**Background**
We sell construction kits online to families and school clubs. Buyers ask for a machine that climbs over books and toys and shows how it works. We want a tracked crawler with flipper arms, steered by a two-channel wired hand control, one channel for each side. A child of ten or over builds it at home. Most returns of our present kits come from pieces broken in the parcel, cells put in the wrong way round and motors burnt out against furniture.

**Goals**
- Climb a 40 mm step.
- Cross a metre of level floor in 12 s or less on fresh cells.
- Clear a 7 mm pencil between the tracks.
- Let the builder watch the drive train work.
- Go together with a screwdriver, a small hexagon key and bare hands. Soldering and pressing are done before packing.
- Sell at about €40, which allows about €12 for the packed kit.

**Constraints**
- 30,000 kits a year.
- Crawler, arms level: within 215 x 170 x 45 mm, and no more than 240 g.
- Hand control: within 140 x 95 x 60 mm, controls included.
- Supply: 3 V from two cells bought anywhere, either C (26.2 x 50 mm) or AA (14.5 x 50.5 mm).
- Lead between control and crawler: at least 0.9 m.
- A control must bear a 30 N push of the thumb.
- A track held fast at full power must break nothing and overheat nothing.
- A reversed cell must do no harm.
- The packed kit must survive a 1 m drop.
- Indoor use; toy standards EN 71-1 and EN IEC 62115 apply.
- The maker has moulding, machining, sheet-metal and assembly departments. Regular suppliers offer castings, springs, pressings, rubber, wire goods, extrusions, circuit boards, motors and fasteners.

**Design reasoning**

**What the step and the floor demand**

1. **Speed.** A metre in 12 s is 83 mm/s. A 16-tooth sprocket with 6.5 mm links moves the track 104 mm a turn, so the shaft must make at least 48 rpm.

2. **Torque.** At the 240 g limit the crawler weighs 2.4 N. With the weight midway between axles 78 mm apart, lifting the nose on one arm takes 2.4 x 39 / 120 = 0.8 N at its tip, or 0.03 N m at the shaft. The worst case is the whole weight at the end of one arm: 2.4 N x 62 mm = 0.15 N m.

**Arms without motors**

3. **The shaft drives the arm's track, and the arm swings freely.** Two more motors of 18 g each would bring an estimated 213 g crawler to 249 g before their gears, and would cost two more channels. Instead each arm hangs on its side's drive shaft. A small sprocket there runs the arm's track. The track climbs the step's face; when it is held back, the shaft's torque turns the arm and levers the nose up.

4. **Arm size.** A 40 mm edge lies 20 mm above the axles. With 41.8 mm between pivot and tip wheel, the tip's axle reaches that height at 29 degrees. A loop of 26 links fits 10 teeth at the pivot and 16 at the tip. The small pivot sprocket keeps the tread there 6 mm off the floor, so a level arm touches only at its tip. The price is an arm track at 10/16 of the main track's speed, which scrubs.

5. **Tail.** Two skids reach 53.5 mm behind the rear axle. They meet the floor when the nose has risen 26 degrees.

**Cells in the hand**

6. **The cells ride in the control.** Two C cells weigh 132 g; aboard, they would make the crawler 345 g. End to end they need 100 mm, and with the 47 mm head the control would pass 140 mm. They lie side by side in a 65 mm grip, with nests for AA cells beneath.

**204 to 1 above a pencil**

7. **Motor.** A 130-size motor at 3 V runs free at 12,300 rpm and stalls at 3.5 mN m. A pinion and crown gear (38/8) and three spur stages (42/12) give 203.7 to 1, or 60 rpm. Two spur stages would need about 79 teeth each: at module 0.5 that wheel is 40 mm across and touches the floor. The 42-tooth wheels fit a case 24.4 mm high, guard included.

8. **Two axes.** Equal stages let the wheels ride alternately on the output shaft and on a countershaft 13.5 mm behind it. One spur gear mould serves four places, which helps the €12.

9. **Stall.** Motor, cells and lead total about 2.1 ohm, so 3 V drives 1.4 A. With an assumed gear efficiency of 0.58, that gives 2.3 mN m x 203.7 x 0.58 = 0.27 N m, above the 0.15 needed. The running rating is 0.095 N m, above the 0.03. The last tooth takes 0.27 / 0.0105 = 26 N. Over a 5 mm face this is 26 / (5 x 0.5 x 0.35) = 30 MPa, under half of acetal's yield of about 65 MPa. A resettable fuse for each motor, not drawn, holds 0.5 A and trips at 1 A.

10. **Shaft and bearings.** A 3 mm hexagon shaft carries torque to both sprockets without keys. Brass eyelets carry it 20 mm apart. A brass hub with a set screw joins it to the final gear and holds it endways. The stalled main track pulls 0.27 / 0.0166 = 16 N, 20 mm outside the outer eyelet: about 120 MPa of bending. An arm's track held beside its pivot is worse: 0.27 / 0.0138 = 20 N at 44 mm, or about 330 MPa, while drawn C45 wire yields above 500 MPa.

11. **Case.** Clear polycarbonate shows the gears. Clear polystyrene is cheaper but brittle, and each motor is held by a clip that bends 1.2 mm over a 15 mm length, a strain of 1.2 %. Open gears could nip a child's finger or catch hair, so a guard closes them below and at the nose: a floor and a wall about 1 mm thick, moulded with the three cases, with no gap over 1 mm.

**Tracks that stay on**

12. **Endless loops.** Strips hooked together would need a simpler mould, but the hooks would carry the 16 N. Each loop is one TPE moulding, 17 mm wide and 3.1 mm short, so it grips its wheels. Windows take the teeth; two rows of lugs run beside the rims.

13. **Wheels.** One 16-tooth acetal sprocket serves at the nose and at both arm tips. Plain rear wheels turn on a 3 mm axle. In forward stall both runs pull on one: 33 N, 14 mm outside the deck, or 170 MPa in the axle.

14. **Rail.** The side plates stand inside the loops on outriggers of the deck. A rail behind each backs the lower run where a step's edge lifts it. Its ends turn up 2 mm to lead the lugs under it.

**Two thumbs, four springs**

15. **Switches.** Bought reversing switches with centring springs would add two costly items. Here each lever presses one of two bronze leaves, which are both contact and return spring. At rest both motor leads lie on minus, so the motor brakes and the cells give no current. A push of about 1.3 N is estimated. The window's edge stops the lever at 25 degrees.

16. **Lead.** A four-core ribbon, 1 m long, runs from a plug in the control, between the skids and under the deck to the motors. A 0.95 mm gap pinches its 1.2 mm cores at both ends. A 100 nF capacitor bridges each motor.

**Making**

- Deck, side plates, stay, arm plates, spacers, caps, control shells and levers: injection-moulded ABS, chosen for toughness in a parcel. Only the side plates and the control's back need a slide.
- Gears, sprockets and wheels: moulded acetal. Gear teeth and bore are cut in one mould half so they run true.
- Gear cases: moulded polycarbonate, with walls, guard and posts drawn along the shafts.
- Tracks: moulded round a toothed mandrel with four slides, then stretched off.
- Drive shafts and rear axle: cut from drawn steel wire. Countershaft: cut rod. All are zinc plated.
- Hubs: cold-formed brass. Gear spacers: sawn tube.
- Leaves, bridges, terminals and cell link: stamped and nickel plated. Contact board: FR4.
- Bought: motors, eyelets, capacitors, fuses, ribbon, plug, socket, screws and cells.

**Assembly**

1. At the works: press on the pinions; solder capacitors, ribbon and board contacts.
2. Seat the eyelets and lock a hub on each drive shaft with its set screw. Put countershaft, gears and shafts on the centre case, close both sides with four screws and clip in the motors from the tail.
3. Screw the gearbox under the deck, lay the ribbon and screw on the stay.
4. Fit axle, wheels, caps, front sprockets and side plates; stretch on the main tracks.
5. Close each arm round its sprockets with two screws, add its track and push spacer and arm onto the shaft.
6. Lay link, board and levers in the control's back, plug in the ribbon and screw on the head. Add cells and cover.

For service, the arms pull off and the cover unlatches by finger. The motors unclip once the gearbox is off the deck.

**Check against the brief**

- Crawler size: met, 193 x 154 x 40 mm of 215 x 170 x 45.
- Control size: met, 126 x 82 x 52 mm with levers, of 140 x 95 x 60.
- Crawler mass: to be tested; estimate 213 g, and 414 g for everything with C cells.
- 40 mm step: to be tested. The tip reaches the edge, but nose wheels on the step tilt the body asin(40 / 78) = 31 degrees, and from 26 the skids lift the rear wheels. The front tracks' grip must then be worked out, or the skids shortened.
- A metre in 12 s: to be tested. Free speed gives 9.6 s, so the motor may lose 20 %.
- Pencil: to be tested. There are 7.4 mm under the gears' guard, and the soft tracks may sink by the 0.4 mm to spare.
- Visible drive: from below and from the nose, through the clear guard; the deck hides it from above, the usual view in driving. The deck needs a window unless the buyer, yet to answer, is content with that.
- 3 V from C or AA: met for C, in 26.5 mm cradles. AA cells lie in open 14.8 mm nests and may shift when knocked; a clip or sleeve to hold them must be added.
- Lead: met; the ribbon's 1 m less about 0.05 m inside both ends leaves 0.95 m, above 0.9.
- 30 N on a lever: to be tested. A central push gives 11 MPa in the stem. In cradles 7.8 mm wide along the push it would give about 23 MPa, and a push at the paddle's corner nearly double, about where ABS yields. So they are 12 mm wide: 23 x (7.8 / 12)² = 10 MPa, and about 19 MPa from the corner.
- Held track: to be tested, above all heating and fuse. The sums give 30 MPa in the gears and 330 MPa in the shaft. With both tracks held each motor draws only 1.2 A, and a fuse that trips at 1.2 A might let it overheat; hence the 1 A fuse. It must still pass 0.15 / 0.27 x 1.4 = 0.8 A for the few seconds of the worst lift. The test must also show how far the fuse's own resistance, left out of these sums, lowers the currents. Not worked out yet: whether 16 N stretches a track until it jumps its teeth.
- Reversed cell: met. Ribs 0.9 mm proud keep a flat end off the plus terminal; one cell reversed at the other terminal only cancels its neighbour.
- Home building: to be tested. With crush ribs 4 mm long, pushing a sprocket onto its shaft might take 75 to 100 N, a lot for a child. The ribs are 2.3 mm long and, less their tapered ends, grip over 1.7 mm instead of 3.4 mm, which halves the push to about 38 to 50 N. Whether the arms still stay on has to be tested. The push of the caps onto the knurled axle must also be worked out.
- 1 m drop and toy standards: to be tested.
- 30,000 a year: met; even the commonest mouldings, 120,000 large sprockets and as many spur gears, take 2,000 hours each at one a minute.
- €12: not costed; this is due before release. Shared wheels and gears, unpowered arms and the leaf switches serve it.

Weak spots still open: an arm can't be commanded separately or prop the nose without an obstacle; the buyer has still to say whether this will do. The hexagon shafts run on their corners, so wear of the 0.2 mm eyelets needs a test, and round journals if it fails. The leaves' knees see an estimated 450 MPa, about twice what phosphor bronze bears for millions of pushes; a longer or thinner blade must lower this before their life is tested.

design.py (build123d, millimetres) builds the pieces and their assembly, and ends with product, the parts list, where each made piece names the folder of its shop programs. Its other words: bodies: what moves as one, the first standing still; joins: how the copies of a body hold; joints: a tree, each at 0 in the pose drawn; stops: copies that meet at the end of a range; couples: gears, screws, belts and cables; rolls: how it runs on the floor; cables: drawn only; order: each copy with the way it comes from, and how far; show: about six seconds of the product at work; along: threaded on before the wire is fixed; beside: lies by the product; bends: pressed aside as the other moves; yearly: how many are made in a year; spec: the ratings, loads, sizes and flows of such a product; turn: leaves its place by turning; drives: what moves each axis; tolerances: datums, sizes and fits that matter, by piece. Part 1 of 2:

FILE: design.py
"""A four-track kit vehicle with two passive front arms, a twin-motor gearbox and a wired two-lever control box."""

import functools
from math import acos, asin, atan2, cos, degrees, hypot, pi, radians, sin, tan

from build123d import *


ADD, CUT, KEEP = Mode.ADD, Mode.SUBTRACT, Mode.INTERSECT
SIDES = (-1, 1)  # left, right; the nose points to -x. "OUT" sizes run from the vehicle's middle plane, heights from the drive axis

# Moulding and fastening
DRAFT, RIB_DRAFT = 1, 0.6
WALL, LEAD_IN, PRESS, PLAY = 1.5, 0.3, 0.1, 0.2
SCREW, SCREW_HOLE, PILOT, CASE_PILOT = 2.9, 3.1, 2.3, 2.55  # ISO 7049 ST2.9; pilots in ABS and in polycarbonate
SMALL_SCREW, SMALL_HOLE, SMALL_PILOT = 2.2, 2.4, 1.7  # ISO 7049 ST2.2
SHORT_SCREW, CASE_SCREW, LINK_SCREW = 9.5, 19, 6.5

# Tracks and wheels
PITCH, MAIN_LINKS, LARGE_TEETH, SMALL_TEETH = 6.5, 40, 16, 10
LARGE_R, SMALL_R = (PITCH * teeth / (2 * pi) for teeth in (LARGE_TEETH, SMALL_TEETH))  # pitch radii
WHEELBASE, ARM_LENGTH, ARM_LINKS = PITCH * (MAIN_LINKS - LARGE_TEETH) / 2, 41.8, 26
TRACK_WIDTH, RIM_IN, EDGE_IN, BAND_OUT, CLEAT_OUT = 17, 0.75, 0.35, 1.25, 3.45  # from the pitch line
STRETCH = 0.5  # the band is moulded this far inside the rims: 3.1 mm short, of which the bearings' play takes up 0.9
BAND_IN = RIM_IN + STRETCH
CLEAT, WINDOW, GUIDE = (2.6, 12.5), (3.6, 3.4), (2.6, 1.2, 1.0)
MAIN_CLASPS, ARM_CLASPS = (3, -7), (9, -9, -1)
MAIN_OUT, ARM_OUT = 43, 67
AXLE_HEIGHT = LARGE_R + CLEAT_OUT
RIM_HALF, WEB_HALF, HUB_HALF, HUB_D, PIVOT_D = 4, 1.6, 8, 7, 9
BAND_HALF = RIM_HALF + PLAY + GUIDE[1]
WEB_HOLES, WEB_HOLE_R, WEB_HOLE_D, WEB_RING_D = 8, 10, 3.2, 5.2
TOOTH_ROOT, TOOTH_TIP, TOOTH_HEIGHT = (3.3, 2.8), (1.1, 1.3), 3.5
SHAFT_AF, SHAFT_OVER_CORNERS, SHAFT_LENGTH, SHAFT_START = 3, 3.5, 72, 0.7  # 3 mm hexagon kit shaft
HEXAGON_PLAY, GRIP_RIBS, GRIP_D, GRIP_LENGTH = 0.06, 3, 1, 2.3  # in the sprockets' bores
AXLE_D, AXLE_LENGTH, CAP_OUT, CAP_FLANGE_R, CAP_BORE, KNURL_LENGTH = 3, 112, 51.3, 4.2, 2.94, 4
CAP_STEPS = [(CAP_FLANGE_R, 2), (2.9, 6.3), (1.75, 10)]  # radius, and where each step ends
SPACER_LENGTH, SPACER_BORE, PIVOT_HUB_IN, SHAFT_STOP = 7.3, 3.7, 8.5, SHAFT_START + SHAFT_LENGTH - ARM_OUT

# Arms
ARM_ANGLE = {-1: -30, 1: 22.5}  # above level
SHAFT_ANGLE = {-1: 30, 1: 22.5}  # brings the teeth of both sprockets into their tracks' windows
SPROCKET_ANGLE = {-1: 90, 1: 22.5}
PLATE_R, PLATE_FACE, PLATE_DEPTH, PLATE_EDGE = (8.3, 12.7), 8, 2, 1.2
ARM_SCREWS, ARM_SEAT, ARM_JOINT, ARM_POST_D = [(-18.5, -5.2), (-18.5, 5.2)], -5.5, -4, 2 * SCREW
ARM_RINGS = [(-10.5, 5.6), (-20.8, 6.6), (-31.3, 7.6)]
TIP = (-ARM_LENGTH, 0)

# Deck, side plates and stay
DECK_X, DECK_HALF, DECK_UNDER, DECK_TOP, SKIRT_BOTTOM, NOSE_LIP = (-17, 89), 29.5, 12.5, 14.5, 2.5, 10
TRUSS_X, TRUSS_TOP, TRUSS_HALF, TRUSS_D, TRUSS_RIBS = 6, 19.5, 2.9, 6, (5, 15, 25)
GEARBOX_SCREW_OUT = TRUSS_RIBS[-1]
OUTRIGGERS, OUTRIGGER_OUT, OUTRIGGER_HALF, OUTRIGGER_UNDER, OUTRIGGER_FLOOR, NICHE_R = (25, 55), 44, 4.7, 4.5, 6.5, 3.3
STUD_OUT, STUD_TOP = 22, 18.5
RECESS_X, SLOT_X, SLOT_OUT = (35, 46), (36, 44.5), (10, 13.5)
OPENING_X, WELL_END, WELL_HALF, WELL_LEDGE, WELL_SLOT, WELL_BOTTOM = (57, 66), 76, 12, 9.2, 8, 3
NOTCH_HALF, NOTCH_OUT = 4, 24
SIDE_X, SIDE_Z, SIDE_TAB, SIDE_FACE = (6.5, 73.5), (-13.5, 10.3), 12.8, 51
SIDE_MIDDLE, SIDE_BOSS = sum(SIDE_X) / 2, SCREW
RAIL_HALF, RAIL_T, RAIL_RAMP, RAIL_RISE = 17, 1.2, 6, 2  # the rail over the track's lower run
STAY_SCREW, STAY_BASE_X, STAY_BASE_Z, STAY_SEAT, SKID_OUT, SKID_FLANGE = (82.7, 15), (79, 87), (5, 7), 4.5, 10, 4.6
SKID_SOLE = [(79, 5), (98, 5), (121.5, 0.8), (124, 0.8), (126.3, 1.4), (128.3, 2.8), (129.8, 4.8), (131.5, 8.6)]
SKID_WEB_TOP = [(125.5, 12), (124, 9), (123, 7.9), (121.5, 7.5), (119.5, 7.6), (99, 12), (95, 12.4), (80, 12.4)]
SKID_FLANGE_TOP = [(127.9, 10.64), (127.4, 6), (126.4, 3.9), (124.5, 2.7), (121.6, 2.5), (98, 6.7), (79, 6.7)]
SKID_BAR = [(119.5, 1.16), (121.5, 0.8), (124, 0.8), (123.9, 3), (119.6, 3)]

# Gearbox: 38/8 x (42/12)^3 = 203.7
MODULE, PRESSURE_ANGLE, SHIFT, BACKLASH, ROOT_BLEND = 0.5, 20, 0.4, 0.06, 0.2
PINION_DEPTHS, SMALL_DEPTHS, LARGE_DEPTHS = (0.8, 1.2), (0.85, 1.35), (1.15, 1.2)  # addendum and dedendum, in modules
PINION_TEETH, CROWN_TEETH, SMALL_GEAR, LARGE_GEAR = 8, 38, 12, 42
SPUR_RATIO, CROWN_RATIO = LARGE_GEAR / SMALL_GEAR, CROWN_TEETH / PINION_TEETH
COUNTER_X, COUNTER_D, COUNTER_LENGTH, GEAR_BORE = MODULE * (SMALL_GEAR + LARGE_GEAR) / 2, 3.4, 45, 3.55
GEAR_FACE, FINAL_FACE, SPUR_LENGTH, PINION_LENGTH, PINION_BORE, PINION_BAND, PINION_X = 2, 5, 7.3, 4.5, 1.95, (-0.04, 0.025), 22.3
CROWN_OUT, FIRST_OUT, SECOND_OUT, FINAL_OUT, END_PLAY = 3.9, 7.4, 12.5, 14.8, 0.1
FINAL_GROOVE, FINAL_WEB = (7, 8.3), 1.7
TIP_GAP = 0.5
WHEEL_ROOM = MODULE * (LARGE_GEAR + 2 * (LARGE_DEPTHS[0] - SHIFT)) + 2 * TIP_GAP  # across, for the large wheels on the output shaft
CROWN_R, CROWN_ROOT, CROWN_TIP = (9.3, 10.5), 1.95, 2.95
HUB_AF, HUB_LENGTH, HUB_BORE, HUB_OUT, SET_SCREW, SET_SCREW_LENGTH, SET_SCREW_AT = 10, 4.5, 3.5, 15.7, 2.5, 3, 2.25
EYELET_D, EYELET_WALL, EYELET_LENGTH, EYELET_SEAT, EYELET_HOLE = 4, 0.2, 2.9, 3.4, 4.05  # dropped in; spacer and hub keep their flanges down
SLEEVE_D, SLEEVE_WALL, SLEEVE_LENGTH = 4.6, 0.5, 3.5
MOTOR_D, MOTOR_FLATS, MOTOR_LENGTH, MOTOR_BOSS, MOTOR_SHAFT, MOTOR_NOSE = 20.4, 15.4, 25.1, 6.15, 2, 11.8  # 130-size can
MOTOR_X, MOTOR_OUT, MOTOR_TAG, TAG_LENGTH = 31.5, 8.6, (7.6, 1.7), 4
CASE_HALF, CASE_IN, CASE_OUT, CENTRE_HALF, LUG_UNDER, POST_JOINT = 11.8, 20.6, 22, 0.75, 9.8, 9.5
CRADLE_X = (MOTOR_X - 0.1, MOTOR_X + MOTOR_LENGTH + PLAY)
GUARD_FLOOR, GUARD_NOSE = (-12.6, -11.4), (-14.8, -13.6)  # heights of the floor under the gears, and x of the wall before them
CAN_FLAT = MOTOR_OUT + MOTOR_FLATS / 2
CLIP_HALF, CLIP_SLOT, CLIP_LENGTH, CLIP_HEAD, CLIP_CATCH, CLIP_Z = 4, 1, 15, 3.4, 1.2, (CAN_FLAT + 0.1, CAN_FLAT + 1.6)
NOSE_SEAT, CASE_SCREWS, CASE_PINS, CASE_POST_D = (-14.8, 0), [(-12.4, -8), (25.6, 8)], [(-12.4, 8), (25.6, -8)], 5.8

# Control box: x across, y up, z toward the thumbs, from the seam
BOX_HEIGHT, BOX_HALF, BOX_FLAT, BOX_FACE, BOX_SIDE, BOX_WALL = 126, 32.5, 16.5, 17.5, 9, 1.8
HEAD_Y, EAR_Y, EAR_HALF, EAR_SIDE, COVER_TOP = (85, 117), (91, 111), 41, 7, 79
BULGE_R, BULGE_HALF, BULGE_Z, BULGE_FLAT = 23, 32, 0.5, 22.95
LEVER_X, LEVER_Y, LEVER_Z, LEVER_HALF, LEVER_SWING, TRUNNION_D = 14, 101, 16, 6.5, 25, 3
LEVER_STEM, LEVER_WINDOW, ROCKER_HALF, CRADLE_RIB = 3.5, 5.15, 4.5, 1.8
TOE_Y, TOE_R, TOE_LENGTH, TOE_LASH = 5.5, 1, 5, 0.1
EAR_GROOVES = [LEVER_Y + (k - 2.5) * 3.3 for k in range(6)]
BOARD_Y, BOARD_HALF, BOARD_TOP, BOARD_T = (74, 123.6), 23.5, 8.5, 1.6
BOARD_UNDER = BOARD_TOP - BOARD_T
BOX_SCREWS, BOX_SEAT = [(0, 85), (0, LEVER_Y)], 5.3
CONTACT_T, LEG_WIDTH, LEG_LENGTH, LEG_HOLE = 0.5, 1.2, 2.6, 1.25  # two legs on each contact; their corners are tight in the holes, and shoulders stop on the board
LEAF_T, LEAF_R, LEAF_WIDTH, LEAF_SIDE, LEAF_LEG_Y, LEAF_LEGS, TAIL_Y, TAIL_WIDTH = 0.4, 1, 5.6, 3.4, -21, 2, 8.3, 1.6
LEAF_RUN = [(LEG_LENGTH + 0.6, -120), (2.56, 44), (26, -32), (11, 45), (1.2, 0)]  # leg, arch, blade, tail and lip, and the bend after each
BRIDGE_Y, BRIDGE_POST, BRIDGE_BAR = 11, (1.6, 3.2), 1.2
BRIDGE_LEGS = BRIDGE_POST[0] + LEG_WIDTH / 2
CELL_D, CELL_LENGTH, CELL_X, CELL_TOP, CELL_RIBS = 26, 50, 13.6, 70, (32, 58)  # IEC R14
AA_NEST = (7.4, -8)  # IEC R6
CELL_STOPS, STOP_Z = {-1: 19, 1: 20.4}, (-10.7, 7.4)  # for the flat end of one cell and the shoulder of the other; in the back and in the cover
TERMINAL_WIDTH, TERMINAL_LOW, TERMINAL_LEG_Y, TERMINAL_LEGS, TERMINAL_GAP, GUARD_PROUD = 8, -11, 76.3, 2.8, 1, 0.9
LINK_T, LINK_R, LINK_Z, NOSE_Z, NOSE_LENGTH = 0.3, 0.9, (-8, 4.5), (-10.3, 7), 4
LINK_RUN = [(4, 6), (18.9, 84), (1.5, 70), (9.6, 45), (2.5, 0)]  # each wing folds back over itself to its cell
LINK_FOOT, LINK_SEAT, LINK_HOLE_Y = (5, 8), -9.6, 5
LATCH_HALF, LATCH_CATCH, LATCH_END, LATCH_STOP, RIM_RAMP, LUG_X = 7.5, -3, -6, 5, (0.6, -1.7), 11
SOCKET_Y, SOCKET_PITCH = 108.5, 2  # JST PH
WIRE_D, CABLE_GRIP = 1.2, 0.95  # ribbon of 26 AWG, and the gap that pinches it at both ends
BOX_AT, BOX_TURN = (240, -25), -35


class Boss(BasePartObject):
    """A round boss or pocket: d across at z0, narrowing toward z1."""

    def __init__(self, d, z0, z1, mode=ADD, draft=RIB_DRAFT):
        height, root = abs(z1 - z0), Plane((0, 0, z0), (1, 0, 0), (0, 0, z1 - z0))
        cone = Solid.make_cone(d / 2, d / 2 - height * tan(radians(draft)), height, root) if draft else Solid.make_cylinder(d / 2, height, root)
        super().__init__(cone, mode=mode)


class Bore(Boss):
    """A plain cored hole from z0 to z1."""

    def __init__(self, d, z0, z1):
        super().__init__(d, z0, z1, CUT, 0)


class Mouth(Boss):
    """The lead-in of a hole at z; way is 1 where the hole opens upward."""

    def __init__(self, d, z, way):
        super().__init__(d + 2 * LEAD_IN, z, z - way * (LEAD_IN + 0.1), CUT, 45)


def tapered(face, z0, z1, draft):
    solid = Solid.extrude(face.translate((0, 0, z0)), (0, 0, z1 - z0))
    flanks = [f for f in solid.faces() if abs(f.normal_at().Z) < 0.5]
    return solid.draft(flanks, Plane((0, 0, z0), (1, 0, 0), (0, 0, z1 - z0)), draft)


def flat(points):
    return Face(Wire.make_polygon(points))


def oblong(x, y):
    return flat([(x[0], y[0]), (x[1], y[0]), (x[1], y[1]), (x[0], y[1])])


def across(profile, y):
    return Solid.extrude(flat([(x, y[0], z) for x, z in profile]), (0, y[1] - y[0], 0))


class Drafted(BasePartObject):
    """A sketch extruded from z0 to z1 with draft."""

    def __init__(self, sketch, z0, z1, mode=ADD, draft=DRAFT):
        super().__init__(tapered(sketch.faces()[0], z0, z1, draft), mode=mode)


class Block(Drafted):
    """A rectangular pad or pocket over the spans x and y, narrowing from z0 to z1."""

    def __init__(self, x, y, z0, z1, mode=ADD, draft=RIB_DRAFT):
        super().__init__(oblong(x, y), z0, z1, mode, draft)


class Rib(BasePartObject):
    """A side profile (x, z) over the span y, thinning from z0 to z1."""

    def __init__(self, profile, y, z0, z1, mode=ADD):
        reach = (min(x for x, _ in profile) - 2, max(x for x, _ in profile) + 2)
        wedge = tapered(oblong(reach, y), z0, z1, RIB_DRAFT)
        super().__init__(across(profile, (min(y) - 1, max(y) + 1)).intersect(wedge).solids()[0], mode=mode)


def about(middle, half):
    return middle - half, middle + half


def polar(r, angle):
    return r * cos(angle), r * sin(angle)


def both_ways(half):
    """A profile that goes on as its own mirror image in the second coordinate."""
    return half + [(u, -v) for u, v in half[::-1] if v]


def loop_outline(r0, r1, span):
    """Two circles, at the origin and span toward -x, with their tangents."""
    lean = pi / 2 - asin((r1 - r0) / span)
    a, b = Vector(polar(r0, lean)), Vector(polar(r1, lean)) - Vector(span, 0)
    with BuildSketch() as outline:
        with BuildLine():
            Line(a, b)
            ThreePointArc(b, (-span - r1, 0), (b.X, -b.Y))
            Line((b.X, -b.Y), (a.X, -a.Y))
            ThreePointArc((a.X, -a.Y), (r0, 0), a)
        make_face()
    return outline.sketch


def bent(start, heading, run, t, r):
    """The edge view of a strip whose middle line starts at start: straights, and a bend after each (+ to the left)."""
    at, ahead, edges = Vector(start), Vector(polar(1, radians(heading))), []
    left = ahead.rotate(Axis.Z, 90)
    edges.append(Edge.make_line(at - left * t / 2, at + left * t / 2))
    for length, angle in run:
        edges += [Edge.make_line(at + left * way * t / 2, at + left * way * t / 2 + ahead * length) for way in SIDES]
        at += ahead * length
        if angle:
            centre = at + left * (r + t / 2) * (1 if angle > 0 else -1)
            edges += [Edge.make_three_point_arc(*[centre + (at + left * way * t / 2 - centre).rotate(Axis.Z, angle * f) for f in (0, 0.5, 1)]) for way in SIDES]
            at, ahead, left = centre + (at - centre).rotate(Axis.Z, angle), ahead.rotate(Axis.Z, angle), left.rotate(Axis.Z, angle)
    edges.append(Edge.make_line(at - left * t / 2, at + left * t / 2))
    return Face(Wire.combine(edges)[0])


def run_end(start, heading, run, t, r):
    """Where the middle line of such a strip ends, and its heading there."""
    at = Vector(start)
    for length, angle in run:
        chord = 2 * (r + t / 2) * sin(radians(abs(angle) / 2))
        at += Vector(polar(length, radians(heading))) + Vector(polar(chord, radians(heading + angle / 2)))
        heading += angle
    return at, heading


# Tracks and wheels

def link_place(r0, span, links, k):
    """The place on the pitch line that lies k links from the large wheel's far end: x along the track, y outward."""
    lean = pi / 2 - asin((LARGE_R - r0) / span)
    large, straight, small = LARGE_R * (pi - lean), span * sin(lean), r0 * lean
    way, s = (1 if k >= 0 else -1), abs(k) * 2 * (large + straight + small) / links
    slid = min(max(s - large, 0), straight) / straight
    normal = pi - min(s, large) / LARGE_R - max(s - large - straight, 0) / r0
    x, y = polar(LARGE_R + (r0 - LARGE_R) * slid, normal)
    return Location((x + span * (slid - 1), way * y), way * degrees(normal) - 90)


def track_inside(r0, span):
    """The room within a track: the band that runs on the rims is thicker than the pads' edges."""
    with BuildPart() as room:
        extrude(loop_outline(r0 - BAND_IN, LARGE_R - BAND_IN, span), BAND_HALF, both=True)
        for way in SIDES:
            extrude(Plane.XY.offset(way * BAND_HALF) * loop_outline(r0 - EDGE_IN, LARGE_R - EDGE_IN, span), TRACK_WIDTH / 2 - BAND_HALF, dir=(0, 0, way))
    return room.part


def track(r0, span, links, clasps):
    edge, steps = TRACK_WIDTH / 2, range(-links // 2, links // 2)
    with BuildPart() as lugs:
        with BuildSketch():
            Polygon(*both_sides([(CLEAT[0] / 2, 0), (CLEAT[0] / 2 - 0.1, CLEAT_OUT - 0.3), (CLEAT[0] / 2 - 0.4, CLEAT_OUT)]), align=None)
        extrude(amount=CLEAT[1] / 2, both=True)
        with Locations(*[(0, -BAND_IN - GUIDE[2] / 2 + 0.25, way * (RIM_HALF + PLAY + GUIDE[1] / 2)) for way in SIDES]):
            Box(GUIDE[0], GUIDE[2] + 0.5, GUIDE[1])
    with BuildPart() as hollows:
        Box(WINDOW[0], 5, WINDOW[1])
        for way in SIDES:
            with BuildSketch(Plane((-0.35, BAND_OUT - 0.6, way * (edge - 1)), (1, 0, 0), (0, 1, 0))):  # the pads' scallops
                Ellipse(1.1, 4.8)
                split(bisect_by=Plane.XZ, keep=Keep.TOP if way < 0 else Keep.BOTTOM)
            extrude(amount=1.5)
            with BuildSketch(Plane((1.75, -2, way * edge), (1, 0, 0), (0, 1, 0))):  # the notch between two links
                Polygon(*both_sides([(0.45, -way * 0.2), (0.15, way * 1.8)]), align=None)
            extrude(amount=4)
    with BuildPart() as hooks:
        for way in SIDES:
            with BuildSketch(Plane.XY.offset(way * 3.4)):
                Polygon((-2.75, 0.3), (2.75, 0.3), (2.75, 2.2), (0.9, 2.2), (0.6, 3), (-2.75, 3), align=None)
            extrude(amount=1.1, both=True)
    with BuildPart() as belt:
        extrude(loop_outline(r0 + BAND_OUT, LARGE_R + BAND_OUT, span), edge, both=True)
        add(track_inside(r0, span), mode=CUT)
        with Locations(*[link_place(r0, span, links, k) for k in steps]):
            add(hollows.part, mode=CUT)
        with Locations(*[link_place(r0, span, links, k + 0.5) for k in steps]):
            add(lugs.part)
            with Locations(*[(0.2, BAND_OUT, way * (edge - 1.15)) for way in SIDES]):
                Box(1.4, 1.6, 1, mode=CUT)
        with Locations(*[link_place(r0, span, links, k) for k in clasps]):
            add(hooks.part)
            with Locations(*[(1.5, 0, way * (edge - 1.3)) for way in SIDES]):
                Box(1.6, 4, 3, mode=CUT)
    return belt.part


def make_main_track():
    return track(LARGE_R, WHEELBASE, MAIN_LINKS, MAIN_CLASPS)


def make_arm_track():
    return track(SMALL_R, ARM_LENGTH, ARM_LINKS, ARM_CLASPS)


def wheel_section(pitch_r, shoulder_r):
    """From the hub's shoulder over the dished web to the middle of the rim."""
    rim = pitch_r - RIM_IN
    return [(shoulder_r, RIM_HALF), (shoulder_r + 0.4, WEB_HALF), (rim - 1.9, WEB_HALF), (rim - 1.3, RIM_HALF), (rim - 0.3, RIM_HALF), (rim - 0.05, RIM_HALF - 0.3), (rim, 0)]


def hub_end(d, z):
    way = 1 if z > 0 else -1
    return [(0, z), (d / 2 - 0.1 - LEAD_IN, z), (d / 2 - 0.1, z - way * LEAD_IN), (d / 2, way * RIM_HALF)]


def sprocket_tooth(pitch_r, height):
    with BuildPart() as tooth:
        for r, size in ((pitch_r - RIM_IN - 0.3, TOOTH_ROOT), (pitch_r - RIM_IN + height, TOOTH_TIP)):
            with BuildSketch(Plane.YZ.offset(r)):
                Rectangle(*size)
        loft(ruled=True)
    return tooth.part


def web_holes():
    with BuildPart() as holes:
        with PolarLocations(WEB_HOLE_R, WEB_HOLES):
            Cylinder(WEB_HOLE_D / 2, 2 * WEB_HALF)
            for way in SIDES:
                Boss(WEB_RING_D, way * (WEB_HALF + 0.1), way * (WEB_HALF - 0.9), draft=10)
    return holes.part


def shaft_bore(z0, z1, ribs_from):
    """A hexagon that slides on the drive shaft and takes its torque. Only its crush ribs are tight, so a hand pushes the sprocket on."""
    with BuildPart() as bore:
        with BuildSketch(Plane.XY.offset(z0)):
            RegularPolygon((SHAFT_AF + HEXAGON_PLAY) / 2, 6, major_radius=False)
        extrude(amount=z1 - z0)
        with Locations((0, 0, ribs_from)), PolarLocations((SHAFT_AF - PRESS + GRIP_D) / 2, GRIP_RIBS, start_angle=90):
            add(rod(GRIP_D, GRIP_LENGTH), mode=CUT)
    return bore.part


def make_large_sprocket():
    with BuildPart() as wheel:
        with BuildSketch(Plane.XZ):
            Polygon(*both_ways(hub_end(HUB_D, HUB_HALF) + wheel_section(LARGE_R, HUB_D / 2 + 1)), align=None)
        revolve(axis=Axis.Z)
        add(web_holes(), mode=CUT)
        with PolarLocations(0, LARGE_TEETH):
            add(sprocket_tooth(LARGE_R, TOOTH_HEIGHT))
        add(shaft_bore(-HUB_HALF, HUB_HALF, -GRIP_LENGTH / 2), mode=CUT)
        for way in SIDES:
            Boss(4, way * HUB_HALF, way * (HUB_HALF - 2.5), CUT, 4)
    return wheel.part


def make_small_sprocket():
    nose = [(0, 10), (2.6, 10), (3, 9.6), (3, 9.2), *hub_end(PIVOT_D, 9.2)[1:]]
    web = wheel_section(SMALL_R, PIVOT_D / 2 + 0.7)
    with BuildPart() as wheel:
        with BuildSketch(Plane.XZ):
            Polygon(*nose, *both_ways(web), *hub_end(PIVOT_D, -PIVOT_HUB_IN)[::-1], align=None)
        revolve(axis=Axis.Z)
        with PolarLocations(6.65, SMALL_TEETH // 2):
            Bore(1.8, -RIM_HALF, RIM_HALF)
        with PolarLocations(0, SMALL_TEETH):
            add(sprocket_tooth(SMALL_R, TOOTH_HEIGHT - 1))
        add(shaft_bore(-PIVOT_HUB_IN, SHAFT_STOP, SHAFT_STOP + LEAD_IN - GRIP_LENGTH), mode=CUT)  # the shaft bottoms here, which sets spacer and main sprocket too
        with BuildSketch(mode=Mode.PRIVATE) as lead:
            RegularPolygon(SHAFT_AF / 2 + 0.1, 6, major_radius=False)
        Drafted(lead.sketch, -PIVOT_HUB_IN, 0, CUT, RIB_DRAFT)
        Boss(3.9, 10, SHAFT_STOP + 1, CUT, 3)
        Boss(3.8, -PIVOT_HUB_IN, 2.5 - PIVOT_HUB_IN, CUT, 4)
    return wheel.part


def make_rear_wheel():
    inner = DECK_HALF + 0.3 - MAIN_OUT
    with BuildPart() as wheel:
        with BuildSketch(Plane.XZ):
            Polygon(*hub_end(HUB_D, HUB_HALF), *both_ways(wheel_section(LARGE_R, HUB_D / 2 + 1)), *hub_end(HUB_D, inner)[::-1], align=None)
        revolve(axis=Axis.Z)
        add(web_holes(), mode=CUT)
        Bore(AXLE_D + PLAY, inner, HUB_HALF)
        Boss(AXLE_D + 1, inner, -6, CUT, 2)
    return wheel.part


def make_axle_cap():
    with BuildPart() as cap:
        start = 0
        for r, end in CAP_STEPS:
            Boss(2 * r, start, end, draft=2)
            fillet(cap.edges().group_by(Axis.Z)[-1], 0.6)
            start = end
        with BuildSketch():  # six flats yield to the axle's knurled end
            RegularPolygon(CAP_BORE / 2, 6, major_radius=False)
        extrude(amount=AXLE_LENGTH / 2 - CAP_OUT, mode=CUT)
        Mouth(AXLE_D, 0, -1)
    return cap.part


def make_arm_spacer():
    with BuildPart() as spacer:
        Boss(HUB_D, 0, SPACER_LENGTH)
        Bore(SPACER_BORE, 0, SPACER_LENGTH)
        Mouth(SPACER_BORE, 0, -1)
    return spacer.part


def rod(d, length):
    with BuildPart() as shaft:
        with BuildSketch(Plane.XZ):
            Polygon((0, 0), (d / 2 - LEAD_IN, 0), (d / 2, LEAD_IN), (d / 2, length - LEAD_IN), (d / 2 - LEAD_IN, length), (0, length), align=None)
        revolve(axis=Axis.Z)
    return shaft.part


def make_rear_axle():
    # knurled under the caps
    return rod(AXLE_D, AXLE_LENGTH)


def make_countershaft():
    return rod(COUNTER_D, COUNTER_LENGTH)


def make_drive_shaft():
    with BuildPart() as shaft:
        with BuildSketch():
            RegularPolygon(SHAFT_AF / 2, 6, major_radius=False)
        extrude(amount=SHAFT_LENGTH)
        add(rod(SHAFT_OVER_CORNERS, SHAFT_LENGTH), mode=KEEP)
    return shaft.part


# Arms: z = 0 is the middle of the arm's track

def arm_plate(way):
    """The dished plate with its two bearing collars; way is 1 for the outer one."""
    face, rim, floor, collar = (way * z for z in (PLATE_FACE, PLATE_FACE - PLATE_DEPTH, PLATE_FACE - WALL, RIM_HALF + PLAY))
    with BuildPart() as plate:
        Drafted(loop_outline(*PLATE_R, ARM_LENGTH), rim, face)
        fillet(plate.edges().filter_by_position(Axis.Z, *about(face, 0.01)), PLATE_EDGE)
        Drafted(loop_outline(*(r - 1.3 for r in PLATE_R), ARM_LENGTH), rim, floor, CUT)
        Boss(PIVOT_D + 2.6, floor, collar)
        Bore(PIVOT_D + PLAY, collar, face)
        Mouth(PIVOT_D + PLAY, collar, -way)
        with Locations(TIP):
            Boss(HUB_D + 2.8, floor, collar)
    return plate.part


def make_outer_arm_plate():
    with BuildPart() as plate:
        add(arm_plate(1))
        with Locations(TIP):
            Boss(9.4, PLATE_FACE, PLATE_FACE + 1.5, draft=5)
        fillet(plate.edges().group_by(Axis.Z)[-1], 0.6)
        with Locations(TIP):
            Boss(HUB_D + PLAY, RIM_HALF, HUB_HALF + 0.3, CUT)
            Mouth(HUB_D + PLAY, RIM_HALF + PLAY, -1)
        for x, d in ARM_RINGS:
            with Locations((x, 0)):
                Boss(d, PLATE_FACE, PLATE_FACE - 0.5, CUT, 3)
        with Locations(*ARM_SCREWS):
            Boss(ARM_POST_D, PLATE_FACE - WALL, ARM_JOINT)
            Boss(PILOT, ARM_JOINT, PLATE_FACE - 2, CUT)
            Mouth(PILOT, ARM_JOINT, -1)
    return plate.part


def make_inner_arm_plate():
    with BuildPart() as plate:
        add(arm_plate(-1))
        with Locations(TIP):
            Bore(HUB_D + PLAY, -PLATE_FACE, -RIM_HALF)
            Mouth(HUB_D + PLAY, -RIM_HALF - PLAY, 1)
        with BuildSketch(Plane.XY.offset(-PLATE_FACE)):
            with Locations(TIP):
                Circle(5.5)
                Circle(4.6, mode=CUT)
        extrude(amount=0.4, mode=CUT)
        with Locations(*ARM_SCREWS):
            Boss(8.8, WALL - PLATE_FACE, ARM_JOINT + 0.8)
            Boss(6.6, -PLATE_FACE, ARM_SEAT, CUT, DRAFT)
            Boss(ARM_POST_D + 0.2, ARM_JOINT + 0.8, ARM_JOINT, CUT, 10)
            Bore(SCREW_HOLE, ARM_SEAT, ARM_JOINT)
    return plate.part


# Body

SKIRT = [(DECK_X[0], NOSE_LIP), (-2, SKIRT_BOTTOM), (DECK_X[1] - 4, SKIRT_BOTTOM), (DECK_X[1], NOSE_LIP)]
AXLE_SEAT_R, CABLE_NOTCH = (AXLE_D + 0.1) / 2, (3.2, 8.8)


def deck_side():
    """The features of the deck's right half: (what is added, what is cut)."""
    x0, x1 = about(TRUSS_X, TRUSS_HALF)
    with BuildPart() as added:
        for x in (x0 + 0.55, x1 - 0.55):  # the truss over the gearbox
            Block(about(x, 0.6), (TRUSS_RIBS[0], TRUSS_RIBS[-1]), DECK_TOP, TRUSS_TOP)
        for y in TRUSS_RIBS:
            Rib([(x0 - 8, DECK_TOP), (x0 + 0.4, TRUSS_TOP), (x1 - 0.4, TRUSS_TOP), (x1 + 8.6, DECK_TOP)], about(y, 0.6), DECK_TOP, TRUSS_TOP + 1)
        with Locations((TRUSS_X, TRUSS_RIBS[0]), (TRUSS_X, GEARBOX_SCREW_OUT)):
            Boss(TRUSS_D + 0.2, DECK_TOP, TRUSS_TOP)
        Block(about(TRUSS_X, 4), (CASE_IN, DECK_HALF - 1), DECK_UNDER, CASE_HALF)
        Block(about(CRADLE_X[1] - 4, 0.6), (2, CASE_OUT), DECK_UNDER, CASE_HALF)  # the gearbox's tail bears here
        for x in OUTRIGGERS:
            with Locations((x, STUD_OUT)):
                Boss(4.4, DECK_TOP, STUD_TOP)
                Rib([(1.5, DECK_TOP), (1.5, STUD_TOP - 0.2), (4, STUD_TOP - 0.6), (5, STUD_TOP - 1.6), (7, DECK_TOP)], about(0, 0.6), DECK_TOP, STUD_TOP)
        with Locations((WHEELBASE, 0)):  # the axle's hanger
            Rib(both_sides([(5.6, DECK_UNDER), (5.4, SKIRT_BOTTOM), (3.2, -0.8), (2.4, -2.4), (0.9, -3.2)]), (NOTCH_OUT - 2, DECK_HALF - 0.1), DECK_UNDER, -4)
        with Locations(STAY_SCREW):
            Boss(6, DECK_UNDER, STAY_BASE_Z[1])
    with BuildPart() as cut:
        with Locations((TRUSS_X, TRUSS_RIBS[0])):
            Boss(SCREW_HOLE, TRUSS_TOP, DECK_TOP - 0.5)
        with Locations((TRUSS_X, GEARBOX_SCREW_OUT)):
            Boss(PILOT, CASE_HALF, TRUSS_TOP, draft=0)
            Boss(SCREW_HOLE + 0.3, TRUSS_TOP, TRUSS_TOP - 1.5)
        with Locations(*[(x, STUD_OUT) for x in OUTRIGGERS]):
            Boss(2.2, STUD_TOP, DECK_TOP - 0.5)
        with Locations(STAY_SCREW):
            Boss(PILOT, STAY_BASE_Z[1], DECK_TOP, draft=0)
            Boss(4.4, DECK_TOP, DECK_TOP - 0.6, draft=10)
        Block(SLOT_X, SLOT_OUT, DECK_TOP, DECK_UNDER - 0.1)
        with Locations((WHEELBASE, 0)):  # a seat open upward and one open downward hold the axle between them
            seat = [polar(AXLE_SEAT_R / cos(pi / 16), -k * pi / 8 - pi / 16) for k in range(4)]
            Rib(both_sides([(NOTCH_HALF, DECK_TOP + 1), (NOTCH_HALF - 0.2, SKIRT_BOTTOM + 0.4), (AXLE_SEAT_R + 0.05, 0.6), *seat]), (NOTCH_OUT - 0.2, DECK_HALF + 1), DECK_TOP + 1, -3)
            add(across(both_sides([(AXLE_SEAT_R + 0.1, -4), *[(x, -z) for x, z in seat]]), (NOTCH_OUT - 3, NOTCH_OUT + 0.1)))
    return added.part, cut.part


def both_sides(half):
    return half + [(-x, z) for x, z in half[::-1]]


def outrigger():
    """Reaches into the track's loop and carries the side plate; the screw sits in its niche."""
    end = SIDE_FACE - WALL
    with BuildPart() as arm:
        Block(about(0, OUTRIGGER_HALF), (DECK_HALF - 1, end), SKIRT_BOTTOM, DECK_TOP - 0.5)
        with BuildSketch(Plane.YZ):
            Polygon((OUTRIGGER_OUT - 2, DECK_TOP), (OUTRIGGER_OUT + 2.5, OUTRIGGER_FLOOR + 2.5), (end, OUTRIGGER_FLOOR), (end, DECK_TOP), align=None)
        extrude(amount=OUTRIGGER_HALF, both=True, mode=CUT)
        with BuildSketch(mode=Mode.PRIVATE) as niche:
            with Locations((0, OUTRIGGER_OUT + 4)):
                SlotCenterToCenter(8, 2 * NICHE_R + 0.2, rotation=90)
        Drafted(niche.sketch, DECK_TOP, OUTRIGGER_FLOOR, CUT, RIB_DRAFT)
        Block(about(0, NICHE_R + 0.1), (DECK_HALF - 0.3, OUTRIGGER_OUT - NICHE_R - 1.3), DECK_TOP, OUTRIGGER_FLOOR, CUT)
        Block(about(0, SIDE_BOSS + PLAY), (DECK_HALF + 1, end + 1), SKIRT_BOTTOM, OUTRIGGER_UNDER, CUT)
        with Locations((0, OUTRIGGER_OUT)):
            Bore(SCREW_HOLE, SKIRT_BOTTOM, OUTRIGGER_FLOOR)
    return arm.part


def make_deck():
    added, cut = deck_side()
    with BuildPart() as deck:
        Block(DECK_X, about(0, DECK_HALF), SKIRT_BOTTOM, DECK_TOP)
        fillet(deck.edges().group_by(Axis.Z)[-1].filter_by(Axis.Y), 1.4)
        fillet(deck.edges().filter_by(lambda e: abs(e.center().Y) > DECK_HALF - 1 and e.center().Z > DECK_TOP - 0.01), 0.6)
        add(across([(DECK_X[0] - 1, NOSE_LIP), *SKIRT, (DECK_X[1] + 1, NOSE_LIP), (DECK_X[1] + 1, 0), (DECK_X[0] - 1, 0)], about(0, DECK_HALF + 1)), mode=CUT)
        Block((DECK_X[0] - 2, DECK_X[1] + 2), about(0, DECK_HALF - WALL), SKIRT_BOTTOM - 1, DECK_UNDER, CUT)
        Block((OPENING_X[1], WELL_END + WALL), about(0, WELL_HALF + WALL), DECK_UNDER, WELL_LEDGE - WALL)
        Block((OPENING_X[1], WELL_END + WALL), about(0, WELL_SLOT + WALL), DECK_UNDER, WELL_BOTTOM)
        Block(about(STAY_SCREW[0], 0.7), about(0, 5), DECK_UNDER, STAY_BASE_Z[1] + CABLE_GRIP)  # pinches the cable
        add([added, added.mirror(Plane.XZ)])
        with Locations(*[Location((x, 0), turn) for x in OUTRIGGERS for turn in (0, 180)]):
            add(outrigger())
        Block(RECESS_X, about(0, SLOT_OUT[1] + 1), DECK_TOP, DECK_TOP - 0.4, CUT, 20)
        Block(OPENING_X, about(0, WELL_HALF + WALL), DECK_TOP, DECK_UNDER - 0.1, CUT)
        Block((OPENING_X[1] - 1, WELL_END), about(0, WELL_HALF), DECK_TOP, WELL_LEDGE, CUT)
        Block((OPENING_X[1] - 1, WELL_END), about(0, WELL_SLOT), DECK_TOP, WELL_BOTTOM - 1, CUT)
        Block((WELL_END - 1, WELL_END + 2), about(0, CABLE_NOTCH[0]), WELL_BOTTOM - 1, CABLE_NOTCH[1], CUT)
        add([cut, cut.mirror(Plane.XZ)], mode=CUT)
    return deck.part


SIDE_BOSS_X = [x - SIDE_MIDDLE for x in OUTRIGGERS]
SIDE_BOSS_HOLES = [(OUTRIGGER_OUT - SIDE_FACE, PILOT), (-3, 2.8)]  # the pilot, and a coring against sink


def make_side_plate():
    # y is up, z = 0 is the face that shows
    half, (low, high), reach = SIDE_X[1] - SIDE_MIDDLE, SIDE_Z, OUTRIGGER_OUT - SIDE_FACE
    with BuildPart() as plate:
        with BuildSketch() as outline:
            Polygon(*both_sides([(half, low), (half, SIDE_TAB), (half - 9.5, SIDE_TAB), (half - 10.8, high)]), align=None)
            fillet(outline.vertices().filter_by(lambda v: abs(v.X) > half - 1), 5)
            fillet(outline.vertices().filter_by(lambda v: abs(v.X) < half - 9), 0.8)
        extrude(amount=-WALL)
        fillet(plate.edges().group_by(Axis.Z)[-1], 0.4)
        for x in SIDE_BOSS_X:
            Block(about(x, SIDE_BOSS), (OUTRIGGER_UNDER - 8, OUTRIGGER_UNDER + 0.02), -WALL, reach - SIDE_BOSS)
            for z, d in SIDE_BOSS_HOLES:
                with Locations(Location((x, 0, z), (-90, 0, 0))):
                    Boss(d, OUTRIGGER_UNDER + 0.1, OUTRIGGER_UNDER - 8.5, CUT)
        sole = [(RAIL_HALF - RAIL_RAMP, low + 0.6), (RAIL_HALF, low + 0.6 + RAIL_RISE)]
        rail = flat(both_sides(sole + [(x, y + RAIL_T) for x, y in reversed(sole)]))
        Drafted(rail, -WALL, reach - 4, draft=RIB_DRAFT)  # backs the track's lower run; its ends turn up to lead the guide lugs under it
    return plate.part


def make_stay():
    low, high = SKID_SOLE[2][1], DECK_UNDER
    with BuildPart() as stay:
        with BuildSketch(mode=Mode.PRIVATE) as base:
            with Locations((sum(STAY_BASE_X) / 2, 0)):
                RectangleRounded(STAY_BASE_X[1] - STAY_BASE_X[0], 2 * STAY_SCREW[1] + 8, 2)
        Drafted(base.sketch, *STAY_BASE_Z)
        for way in SIDES:
            Rib(SKID_SOLE + SKID_WEB_TOP, about(way * SKID_OUT, 0.9), low - 1, high)
            Rib(SKID_SOLE + SKID_FLANGE_TOP, about(way * SKID_OUT, SKID_FLANGE / 2), low - 1, high)
            with Locations((STAY_SCREW[0], way * STAY_SCREW[1])):
                Boss(6, STAY_BASE_Z[0] + 0.2, STAY_SEAT, draft=5)  # keeps the screw's point below the deck's top
                Bore(SCREW_HOLE, STAY_SEAT, STAY_BASE_Z[1])
        add(across(SKID_BAR, about(0, SKID_OUT)))
    return stay.part


# Gearbox: x toward the tail, y up on the left side, z outward

def gear_outline(teeth, shift, addendum, dedendum):
    """Involute teeth with rounded roots, the first one on +x."""
    angle, r = radians(PRESSURE_ANGLE), MODULE * teeth / 2
    base, tip, root = r * cos(angle), r + MODULE * (addendum + shift), r - MODULE * (dedendum - shift)

    def half(q):
        roll = acos(min(base / q, 1))
        return (MODULE * (pi / 2 + 2 * shift * tan(angle)) - BACKLASH) / (2 * r) + tan(angle) - angle - tan(roll) + roll

    step, turn = 2 * pi / teeth, 2 * atan2(min(ROOT_BLEND, base - root), base - root)
    blend_r = (base - root) / sin(turn)
    flank = [(q, half(q)) for q in (base, (base + tip) / 2, tip)]
    foot = [(base - blend_r * sin(a), half(base) + blend_r * (1 - cos(a)) / root) for a in (0, turn / 2, turn)]
    arcs = [[(q, way * a) for q, a in arc] for arc in (flank, foot) for way in SIDES]
    arcs += [[(tip, way * half(tip)) for way in (-1, 0, 1)], [foot[-1], (root, step / 2), (root, step - foot[-1][1])]]
    tooth = [Edge.make_three_point_arc(*[polar(*p) for p in arc]) for arc in arcs]
    return Face(Wire([edge.rotate(Axis.Z, k * degrees(step)) for k in range(teeth) for edge in tooth]))


def make_pinion():
    with BuildPart() as gear:
        extrude(gear_outline(PINION_TEETH, SHIFT, *PINION_DEPTHS), PINION_LENGTH, dir=(0, 0, 1))
        Bore(PINION_BORE, 0, PINION_LENGTH)
    return gear.part


def make_crown_gear():
    toothed, length = FIRST_OUT + GEAR_FACE + 0.5 - CROWN_OUT, SECOND_OUT - END_PLAY - CROWN_OUT
    with BuildPart(mode=Mode.PRIVATE) as tooth:
        with BuildSketch(Plane.YZ.offset(CROWN_R[0])):
            Polygon(*both_sides([(0.575, CROWN_ROOT), (0.18, CROWN_TIP)]), align=None)
        extrude(amount=CROWN_R[1] - CROWN_R[0] - 0.05, dir=(1, 0, 0))
    with BuildPart() as gear:
        with BuildSketch(Plane.XZ):
            Polygon((0, 0), (CROWN_R[1], 0), (CROWN_R[1], CROWN_ROOT), (CROWN_R[0] - 0.2, CROWN_ROOT), (CROWN_R[0] - 0.6, 1.3), (0, 1.3), align=None)
        revolve(axis=Axis.Z)
        with PolarLocations(0, CROWN_TEETH):
            add(tooth.part)
        extrude(gear_outline(SMALL_GEAR, SHIFT, *SMALL_DEPTHS), toothed, dir=(0, 0, 1))
        Boss(5, toothed, length)
        Bore(GEAR_BORE, 0, length)
        Mouth(GEAR_BORE, 0, -1)
    return gear.part


def make_spur_gear():
    with BuildPart() as gear:
        extrude(gear_outline(LARGE_GEAR, -SHIFT, *LARGE_DEPTHS), GEAR_FACE, dir=(0, 0, 1))
        extrude(gear_outline(SMALL_GEAR, SHIFT, *SMALL_DEPTHS), SPUR_LENGTH, dir=(0, 0, 1))
        Bore(GEAR_BORE, 0, SPUR_LENGTH)
        Mouth(GEAR_BORE, 0, -1)
    return gear.part


def make_final_gear():
    # a stall puts 26 N on one tooth: 30 MPa at its root
    with BuildPart() as gear:
        extrude(gear_outline(LARGE_GEAR, -SHIFT, *LARGE_DEPTHS), FINAL_FACE, dir=(0, 0, 1))
        with BuildSketch(Plane.XY.offset(HUB_OUT - FINAL_OUT)):
            RegularPolygon(HUB_AF / 2 + 0.03, 6, major_radius=False)
        extrude(amount=FINAL_FACE, mode=CUT)
        with BuildSketch(Plane.XZ):  # cored between socket and rim
            Polygon((FINAL_GROOVE[0], FINAL_FACE), (FINAL_GROOVE[0] + 0.1, FINAL_WEB), (FINAL_GROOVE[1] - 0.1, FINAL_WEB), (FINAL_GROOVE[1], FINAL_FACE), align=None)
        revolve(axis=Axis.Z, mode=CUT)
        Bore(GEAR_BORE, 0, FINAL_FACE)
        Mouth(GEAR_BORE, 0, -1)
    return gear.part


def make_gear_hub():
    with BuildPart() as hub:
        with BuildSketch():
            RegularPolygon(HUB_AF / 2, 6, major_radius=False)
        extrude(amount=HUB_LENGTH)
        add(rod(HUB_AF / cos(pi / 6) + 0.01, HUB_LENGTH), mode=KEEP)
        Bore(HUB_BORE, 0, HUB_LENGTH)
        with Locations(Location((0, 0, SET_SCREW_AT), (-90, 0, 0))):
            Bore(SET_SCREW, 0, HUB_AF)
    return hub.part


def make_gear_spacer():
    with BuildPart() as sleeve:
        with BuildSketch():
            Circle(SLEEVE_D / 2)
            Circle(SLEEVE_D / 2 - SLEEVE_WALL, mode=CUT)
        extrude(amount=SLEEVE_LENGTH)
    return sleeve.part


def case_outline():
    nose, tail = CASE_PINS[0][0], CRADLE_X[1] + WALL
    with BuildSketch() as outline:
        Polygon(*both_ways([(tail, CASE_HALF), (nose - 3.2, CASE_HALF), (nose - 3.2, 5.5), (NOSE_SEAT[0] - 2, 3)]), align=None)
        fillet(outline.vertices().filter_by(lambda v: v.X < 0 and abs(v.Y) > CASE_HALF - 1), 3.5)
        with Locations(NOSE_SEAT):
            Circle(4.2)
    return outline.sketch


def motor_cradle(z0):
    """The half of a motor's cradle that stands on the wall at z0; the motor slides in from the tail."""
    with BuildPart() as cradle:
        Block((CRADLE_X[0] - WALL, CRADLE_X[0]), about(0, CASE_HALF - 0.5), z0, MOTOR_OUT)
        for way in SIDES:
            Block((CRADLE_X[0] - WALL, CRADLE_X[1]), (way * (MOTOR_D / 2 + 0.02), way * (CASE_HALF - 0.05)), z0, MOTOR_OUT)
        with Locations(Location((0, 0, MOTOR_OUT), (0, 90, 0))):
            Bore(MOTOR_BOSS + 0.1, CRADLE_X[0] - 2, CRADLE_X[0] + 1)
    return cradle.part


def gear_guard(z0, joint):
    """The half of the gears' guard that stands on the wall at z0: a floor, a nose wall, and ties from the floor to the posts."""
    with BuildPart() as guard:
        Block((sum(GUARD_NOSE) / 2, CRADLE_X[0] - WALL / 2), GUARD_FLOOR, z0, MOTOR_OUT)
        Block(GUARD_NOSE, (GUARD_FLOOR[0] + 0.4, CASE_HALF), z0, joint)
        for x in (CASE_SCREWS[0][0], CASE_PINS[1][0]):
            Block(about(x, 1.5), (GUARD_FLOOR[1] - 0.2, -9.8), z0, joint)
    return guard.part


def make_left_gear_case():
    second_end, tail, window = SECOND_OUT + SPUR_LENGTH + PLAY, CRADLE_X[1], CLIP_HALF + CLIP_SLOT
    root, barb = tail - CLIP_LENGTH, CAN_FLAT - CLIP_CATCH
    with BuildPart() as case:
        extrude(Plane.XY.offset(CASE_IN) * case_outline(), CASE_OUT - CASE_IN, dir=(0, 0, 1))
        add(motor_cradle(CASE_IN))
        add(gear_guard(CASE_OUT, POST_JOINT))
        for way in SIDES:
            Block((CRADLE_X[0] + 3, CRADLE_X[1] - 3), about(way * (window + 0.5), 0.7), CASE_IN, CAN_FLAT + 0.05)
        # the clip that keeps the motor in lies on the can, so a pull has no lever to bend it open
        Block((root - WALL, root + 0.2), about(0, window + 0.5), CASE_IN, CLIP_Z[0])
        Block((root, tail + CLIP_HEAD + 1), about(0, window), CASE_OUT, CAN_FLAT, CUT)
        Block((root - 0.5, tail + CLIP_HEAD), about(0, CLIP_HALF), CLIP_Z[1], CLIP_Z[0])
        Rib([(tail, CLIP_Z[0]), (tail, barb), (tail + 0.8, barb), (tail + CLIP_HEAD - 0.1, CLIP_Z[0])], about(0, CLIP_HALF - 0.5), CLIP_Z[0], barb - 1)
        with Locations(*CASE_SCREWS):
            Boss(CASE_POST_D, CASE_IN, POST_JOINT)
        with Locations(*CASE_PINS):
            Boss(CASE_POST_D, CASE_IN, MOTOR_OUT)
        with Locations(CASE_PINS[0]):
            Boss(CASE_POST_D, CASE_OUT, CASE_OUT + 2.5)
            Boss(SCREW_HOLE, CASE_OUT + 2.5, CASE_OUT, CUT)
        for places, d, joint in ((CASE_SCREWS, SCREW_HOLE + 0.3, POST_JOINT), (CASE_PINS, SCREW_HOLE, MOTOR_OUT)):
            with Locations(*places):
                Boss(d, joint, CASE_OUT, CUT)
                Mouth(d, joint, -1)
        with Locations(NOSE_SEAT):  # the output's second position, unused in this kit
            Boss(6.6, CASE_IN, MOTOR_OUT)
            Boss(8, CASE_IN, CASE_IN - 3)
            Boss(8, CASE_OUT, CASE_OUT + 3)
            Boss(EYELET_D, MOTOR_OUT, CASE_OUT, CUT)
            Boss(5.4, CASE_OUT + 3, CASE_OUT, CUT)
        Boss(WHEEL_ROOM, FINAL_OUT, CASE_IN, CUT)  # the seat's collar clears the final gear's teeth
        Boss(6.2, CASE_OUT, CASE_OUT + 2)
        Bore(EYELET_HOLE, CASE_IN, CASE_OUT + 2)
        with Locations((COUNTER_X, 0)):
            Boss(6.4, CASE_IN, second_end)
            Boss(6.4, CASE_OUT, CASE_OUT + 2)
            Bore(COUNTER_D + 0.05, second_end, COUNTER_LENGTH / 2 + 0.1)
            Mouth(COUNTER_D + 0.05, second_end, -1)
        Block(about(TRUSS_X, 5), (LUG_UNDER, CASE_HALF), CASE_OUT, DECK_HALF - WALL - 0.3)
        with BuildSketch(Plane.XZ.offset(-LUG_UNDER + 1)):
            with Locations((TRUSS_X, GEARBOX_SCREW_OUT)):
                Circle(SCREW_HOLE / 2)
                Polygon(*both_sides([(SCREW_HOLE / 2, 0), (SCREW_HOLE / 2 + 0.05, 3)]), align=None)
        extrude(amount=-4, mode=CUT)
    return case.part


def make_right_gear_case():
    with BuildPart() as case:
        add(mirror(make_left_gear_case(), Plane.XZ, mode=Mode.PRIVATE))
    return case.part

def make_centre_gear_case():
    with BuildPart() as case:
        extrude(case_outline(), CENTRE_HALF, dir=(0, 0, 1))
        add(motor_cradle(CENTRE_HALF))
        add(gear_guard(0, MOTOR_OUT))
        with Locations(*CASE_SCREWS):
            Boss(CASE_POST_D + 0.2, CENTRE_HALF, POST_JOINT)
            Boss(CASE_PILOT, POST_JOINT, 0, CUT)
        with Locations(*CASE_PINS):
            Boss(4.4, CENTRE_HALF, MOTOR_OUT)
            Boss(SCREW_HOLE - 0.1, MOTOR_OUT, MOTOR_OUT + 2.5, draft=2)
        with Locations(NOSE_SEAT):
            Boss(7.5, CENTRE_HALF, MOTOR_OUT)
            Boss(4.5, MOTOR_OUT, SHAFT_START, CUT)
        Boss(WHEEL_ROOM, MOTOR_OUT, FIRST_OUT - TIP_GAP, CUT)  # the seat clears the first spur's teeth
        Boss(7, CENTRE_HALF, EYELET_SEAT)
        Bore(EYELET_HOLE, SHAFT_START - 0.1, EYELET_SEAT)
        with Locations((COUNTER_X, 0)):
            Boss(6.4, CENTRE_HALF, CROWN_OUT - END_PLAY)
            Block((CROWN_R[0] - 0.4, CROWN_R[1] - 0.2), about(0, 2), CENTRE_HALF, CROWN_OUT - END_PLAY)  # backs the crown's rim against the pinion
            Boss(COUNTER_D + 0.15, CROWN_OUT, 0, CUT)
        mirror(about=Plane.XY)
    return case.part


# Control box

@functools.cache
def box_body(inset, bulge):
    """The front half of the box, or with an inset the room in it."""
    slant = 1.12 * inset
    low = -1 if inset else 0
    ears = [(BOX_HALF - 0.5 - inset / 3, HEAD_Y[0] + inset), (EAR_HALF - inset, EAR_Y[0] + inset / 2), (EAR_HALF - inset, EAR_Y[1] - inset / 2), (BOX_HALF - 0.5 - inset / 3, HEAD_Y[1] - inset)]
    with BuildPart() as head:
        Drafted(flat(both_sides(ears)), low, BOX_FACE - inset, draft=1.5)
        add(across(both_sides([(EAR_HALF, low), (EAR_HALF, EAR_SIDE - slant), (BOX_FLAT - 4, BOX_FACE + 1.8 - slant)]), (0, BOX_HEIGHT)), mode=KEEP)
    with BuildPart() as body:
        Block(about(0, BOX_HALF - inset), (inset, BOX_HEIGHT - inset), low, BOX_FACE - inset)
        add(across(both_sides([(BOX_HALF, low), (BOX_HALF, BOX_SIDE - slant), (BOX_FLAT - 4, BOX_FACE + 2.1 - slant)]), (0, BOX_HEIGHT)), mode=KEEP)
        add(head.part)
        if bulge:
            add(box_bulge(BULGE_R - inset, BULGE_HALF - inset))
    return body.part


def box_bulge(r, half, grooved=False):
    with BuildPart() as bulge:
        with BuildSketch(Plane((0, LEVER_Y, BULGE_Z), (1, 0, 0), (0, -1, 0))):
            with BuildLine():
                Polyline((-half, 11), (-half, 0), (half, 0), (half, 11))
                TangentArc((BOX_FLAT - 2, r), (half, 11), tangent=(1, 0))
                TangentArc((2 - BOX_FLAT, r), (-half, 11), tangent=(-1, 0))
                Line((2 - BOX_FLAT, r), (BOX_FLAT - 2, r))
            make_face()
            if grooved:
                with Locations((-BOX_FLAT, r), (BOX_FLAT, r)):
                    Polygon((-0.6, 1), (-0.25, -0.6), (0.25, -0.6), (0.6, 1), align=None, mode=CUT)
        revolve(axis=Axis((0, LEVER_Y, BULGE_Z), (1, 0, 0)))
        split(bisect_by=Plane.XY.offset(BOX_SIDE - 2))
    return bulge.part


def box_grooves():
    """Two long grooves beside the flat, and six on each ear."""
    with BuildPart() as grooves:
        for way in SIDES:
            add(across([(way * (BOX_FLAT + dx), BOX_FACE + dz) for dx, dz in ((-0.7, 1), (-0.35, -0.55), (0.35, -0.55), (0.7, 1))], (-1, BOX_HEIGHT + 1)))
            for y in EAR_GROOVES:
                Rib([(way * x, z) for x, z in ((33, 12), (33.2, 9.55), (42, 5.75), (42, 12))], about(y, 0.85), 12, 4)
    return grooves.part


def cell_ribs(stop, nests):
    """Cradles for two C cells, with nests for two AA cells in the back, and the stops that catch a cell before it overbends the link."""
    with BuildPart() as ribs:
        for y in CELL_RIBS:
            Block(about(0, BOX_HALF), about(y, 0.65), BOX_FACE, 7)
        with BuildSketch(Plane.XZ):
            with Locations((-CELL_X, 0), (CELL_X, 0)):
                Circle(CELL_D / 2 + 0.25)
                if nests:
                    with Locations((0, -AA_NEST[1])):
                        Circle(AA_NEST[0])
        extrude(amount=-COVER_TOP, mode=CUT)
        for way, y in CELL_STOPS.items():
            Block(about(way * CELL_X, 6), (y - 1.4, y), BOX_FACE, stop)
            Block(about(way * CELL_X, 0.65), (1, y - 1), BOX_FACE, stop)
    return ribs.part


CRADLES = [way * (LEVER_X + side * (LEVER_HALF + 0.3 + CRADLE_RIB / 2)) for way in SIDES for side in SIDES]
CRADLE_Y = about(LEVER_Y, 3.6)
LINK_WING = bent((0, LINK_T / 2), 0, LINK_RUN, LINK_T, LINK_R)
LINK_Y = CELL_TOP - CELL_LENGTH - LINK_WING.bounding_box().max.Y
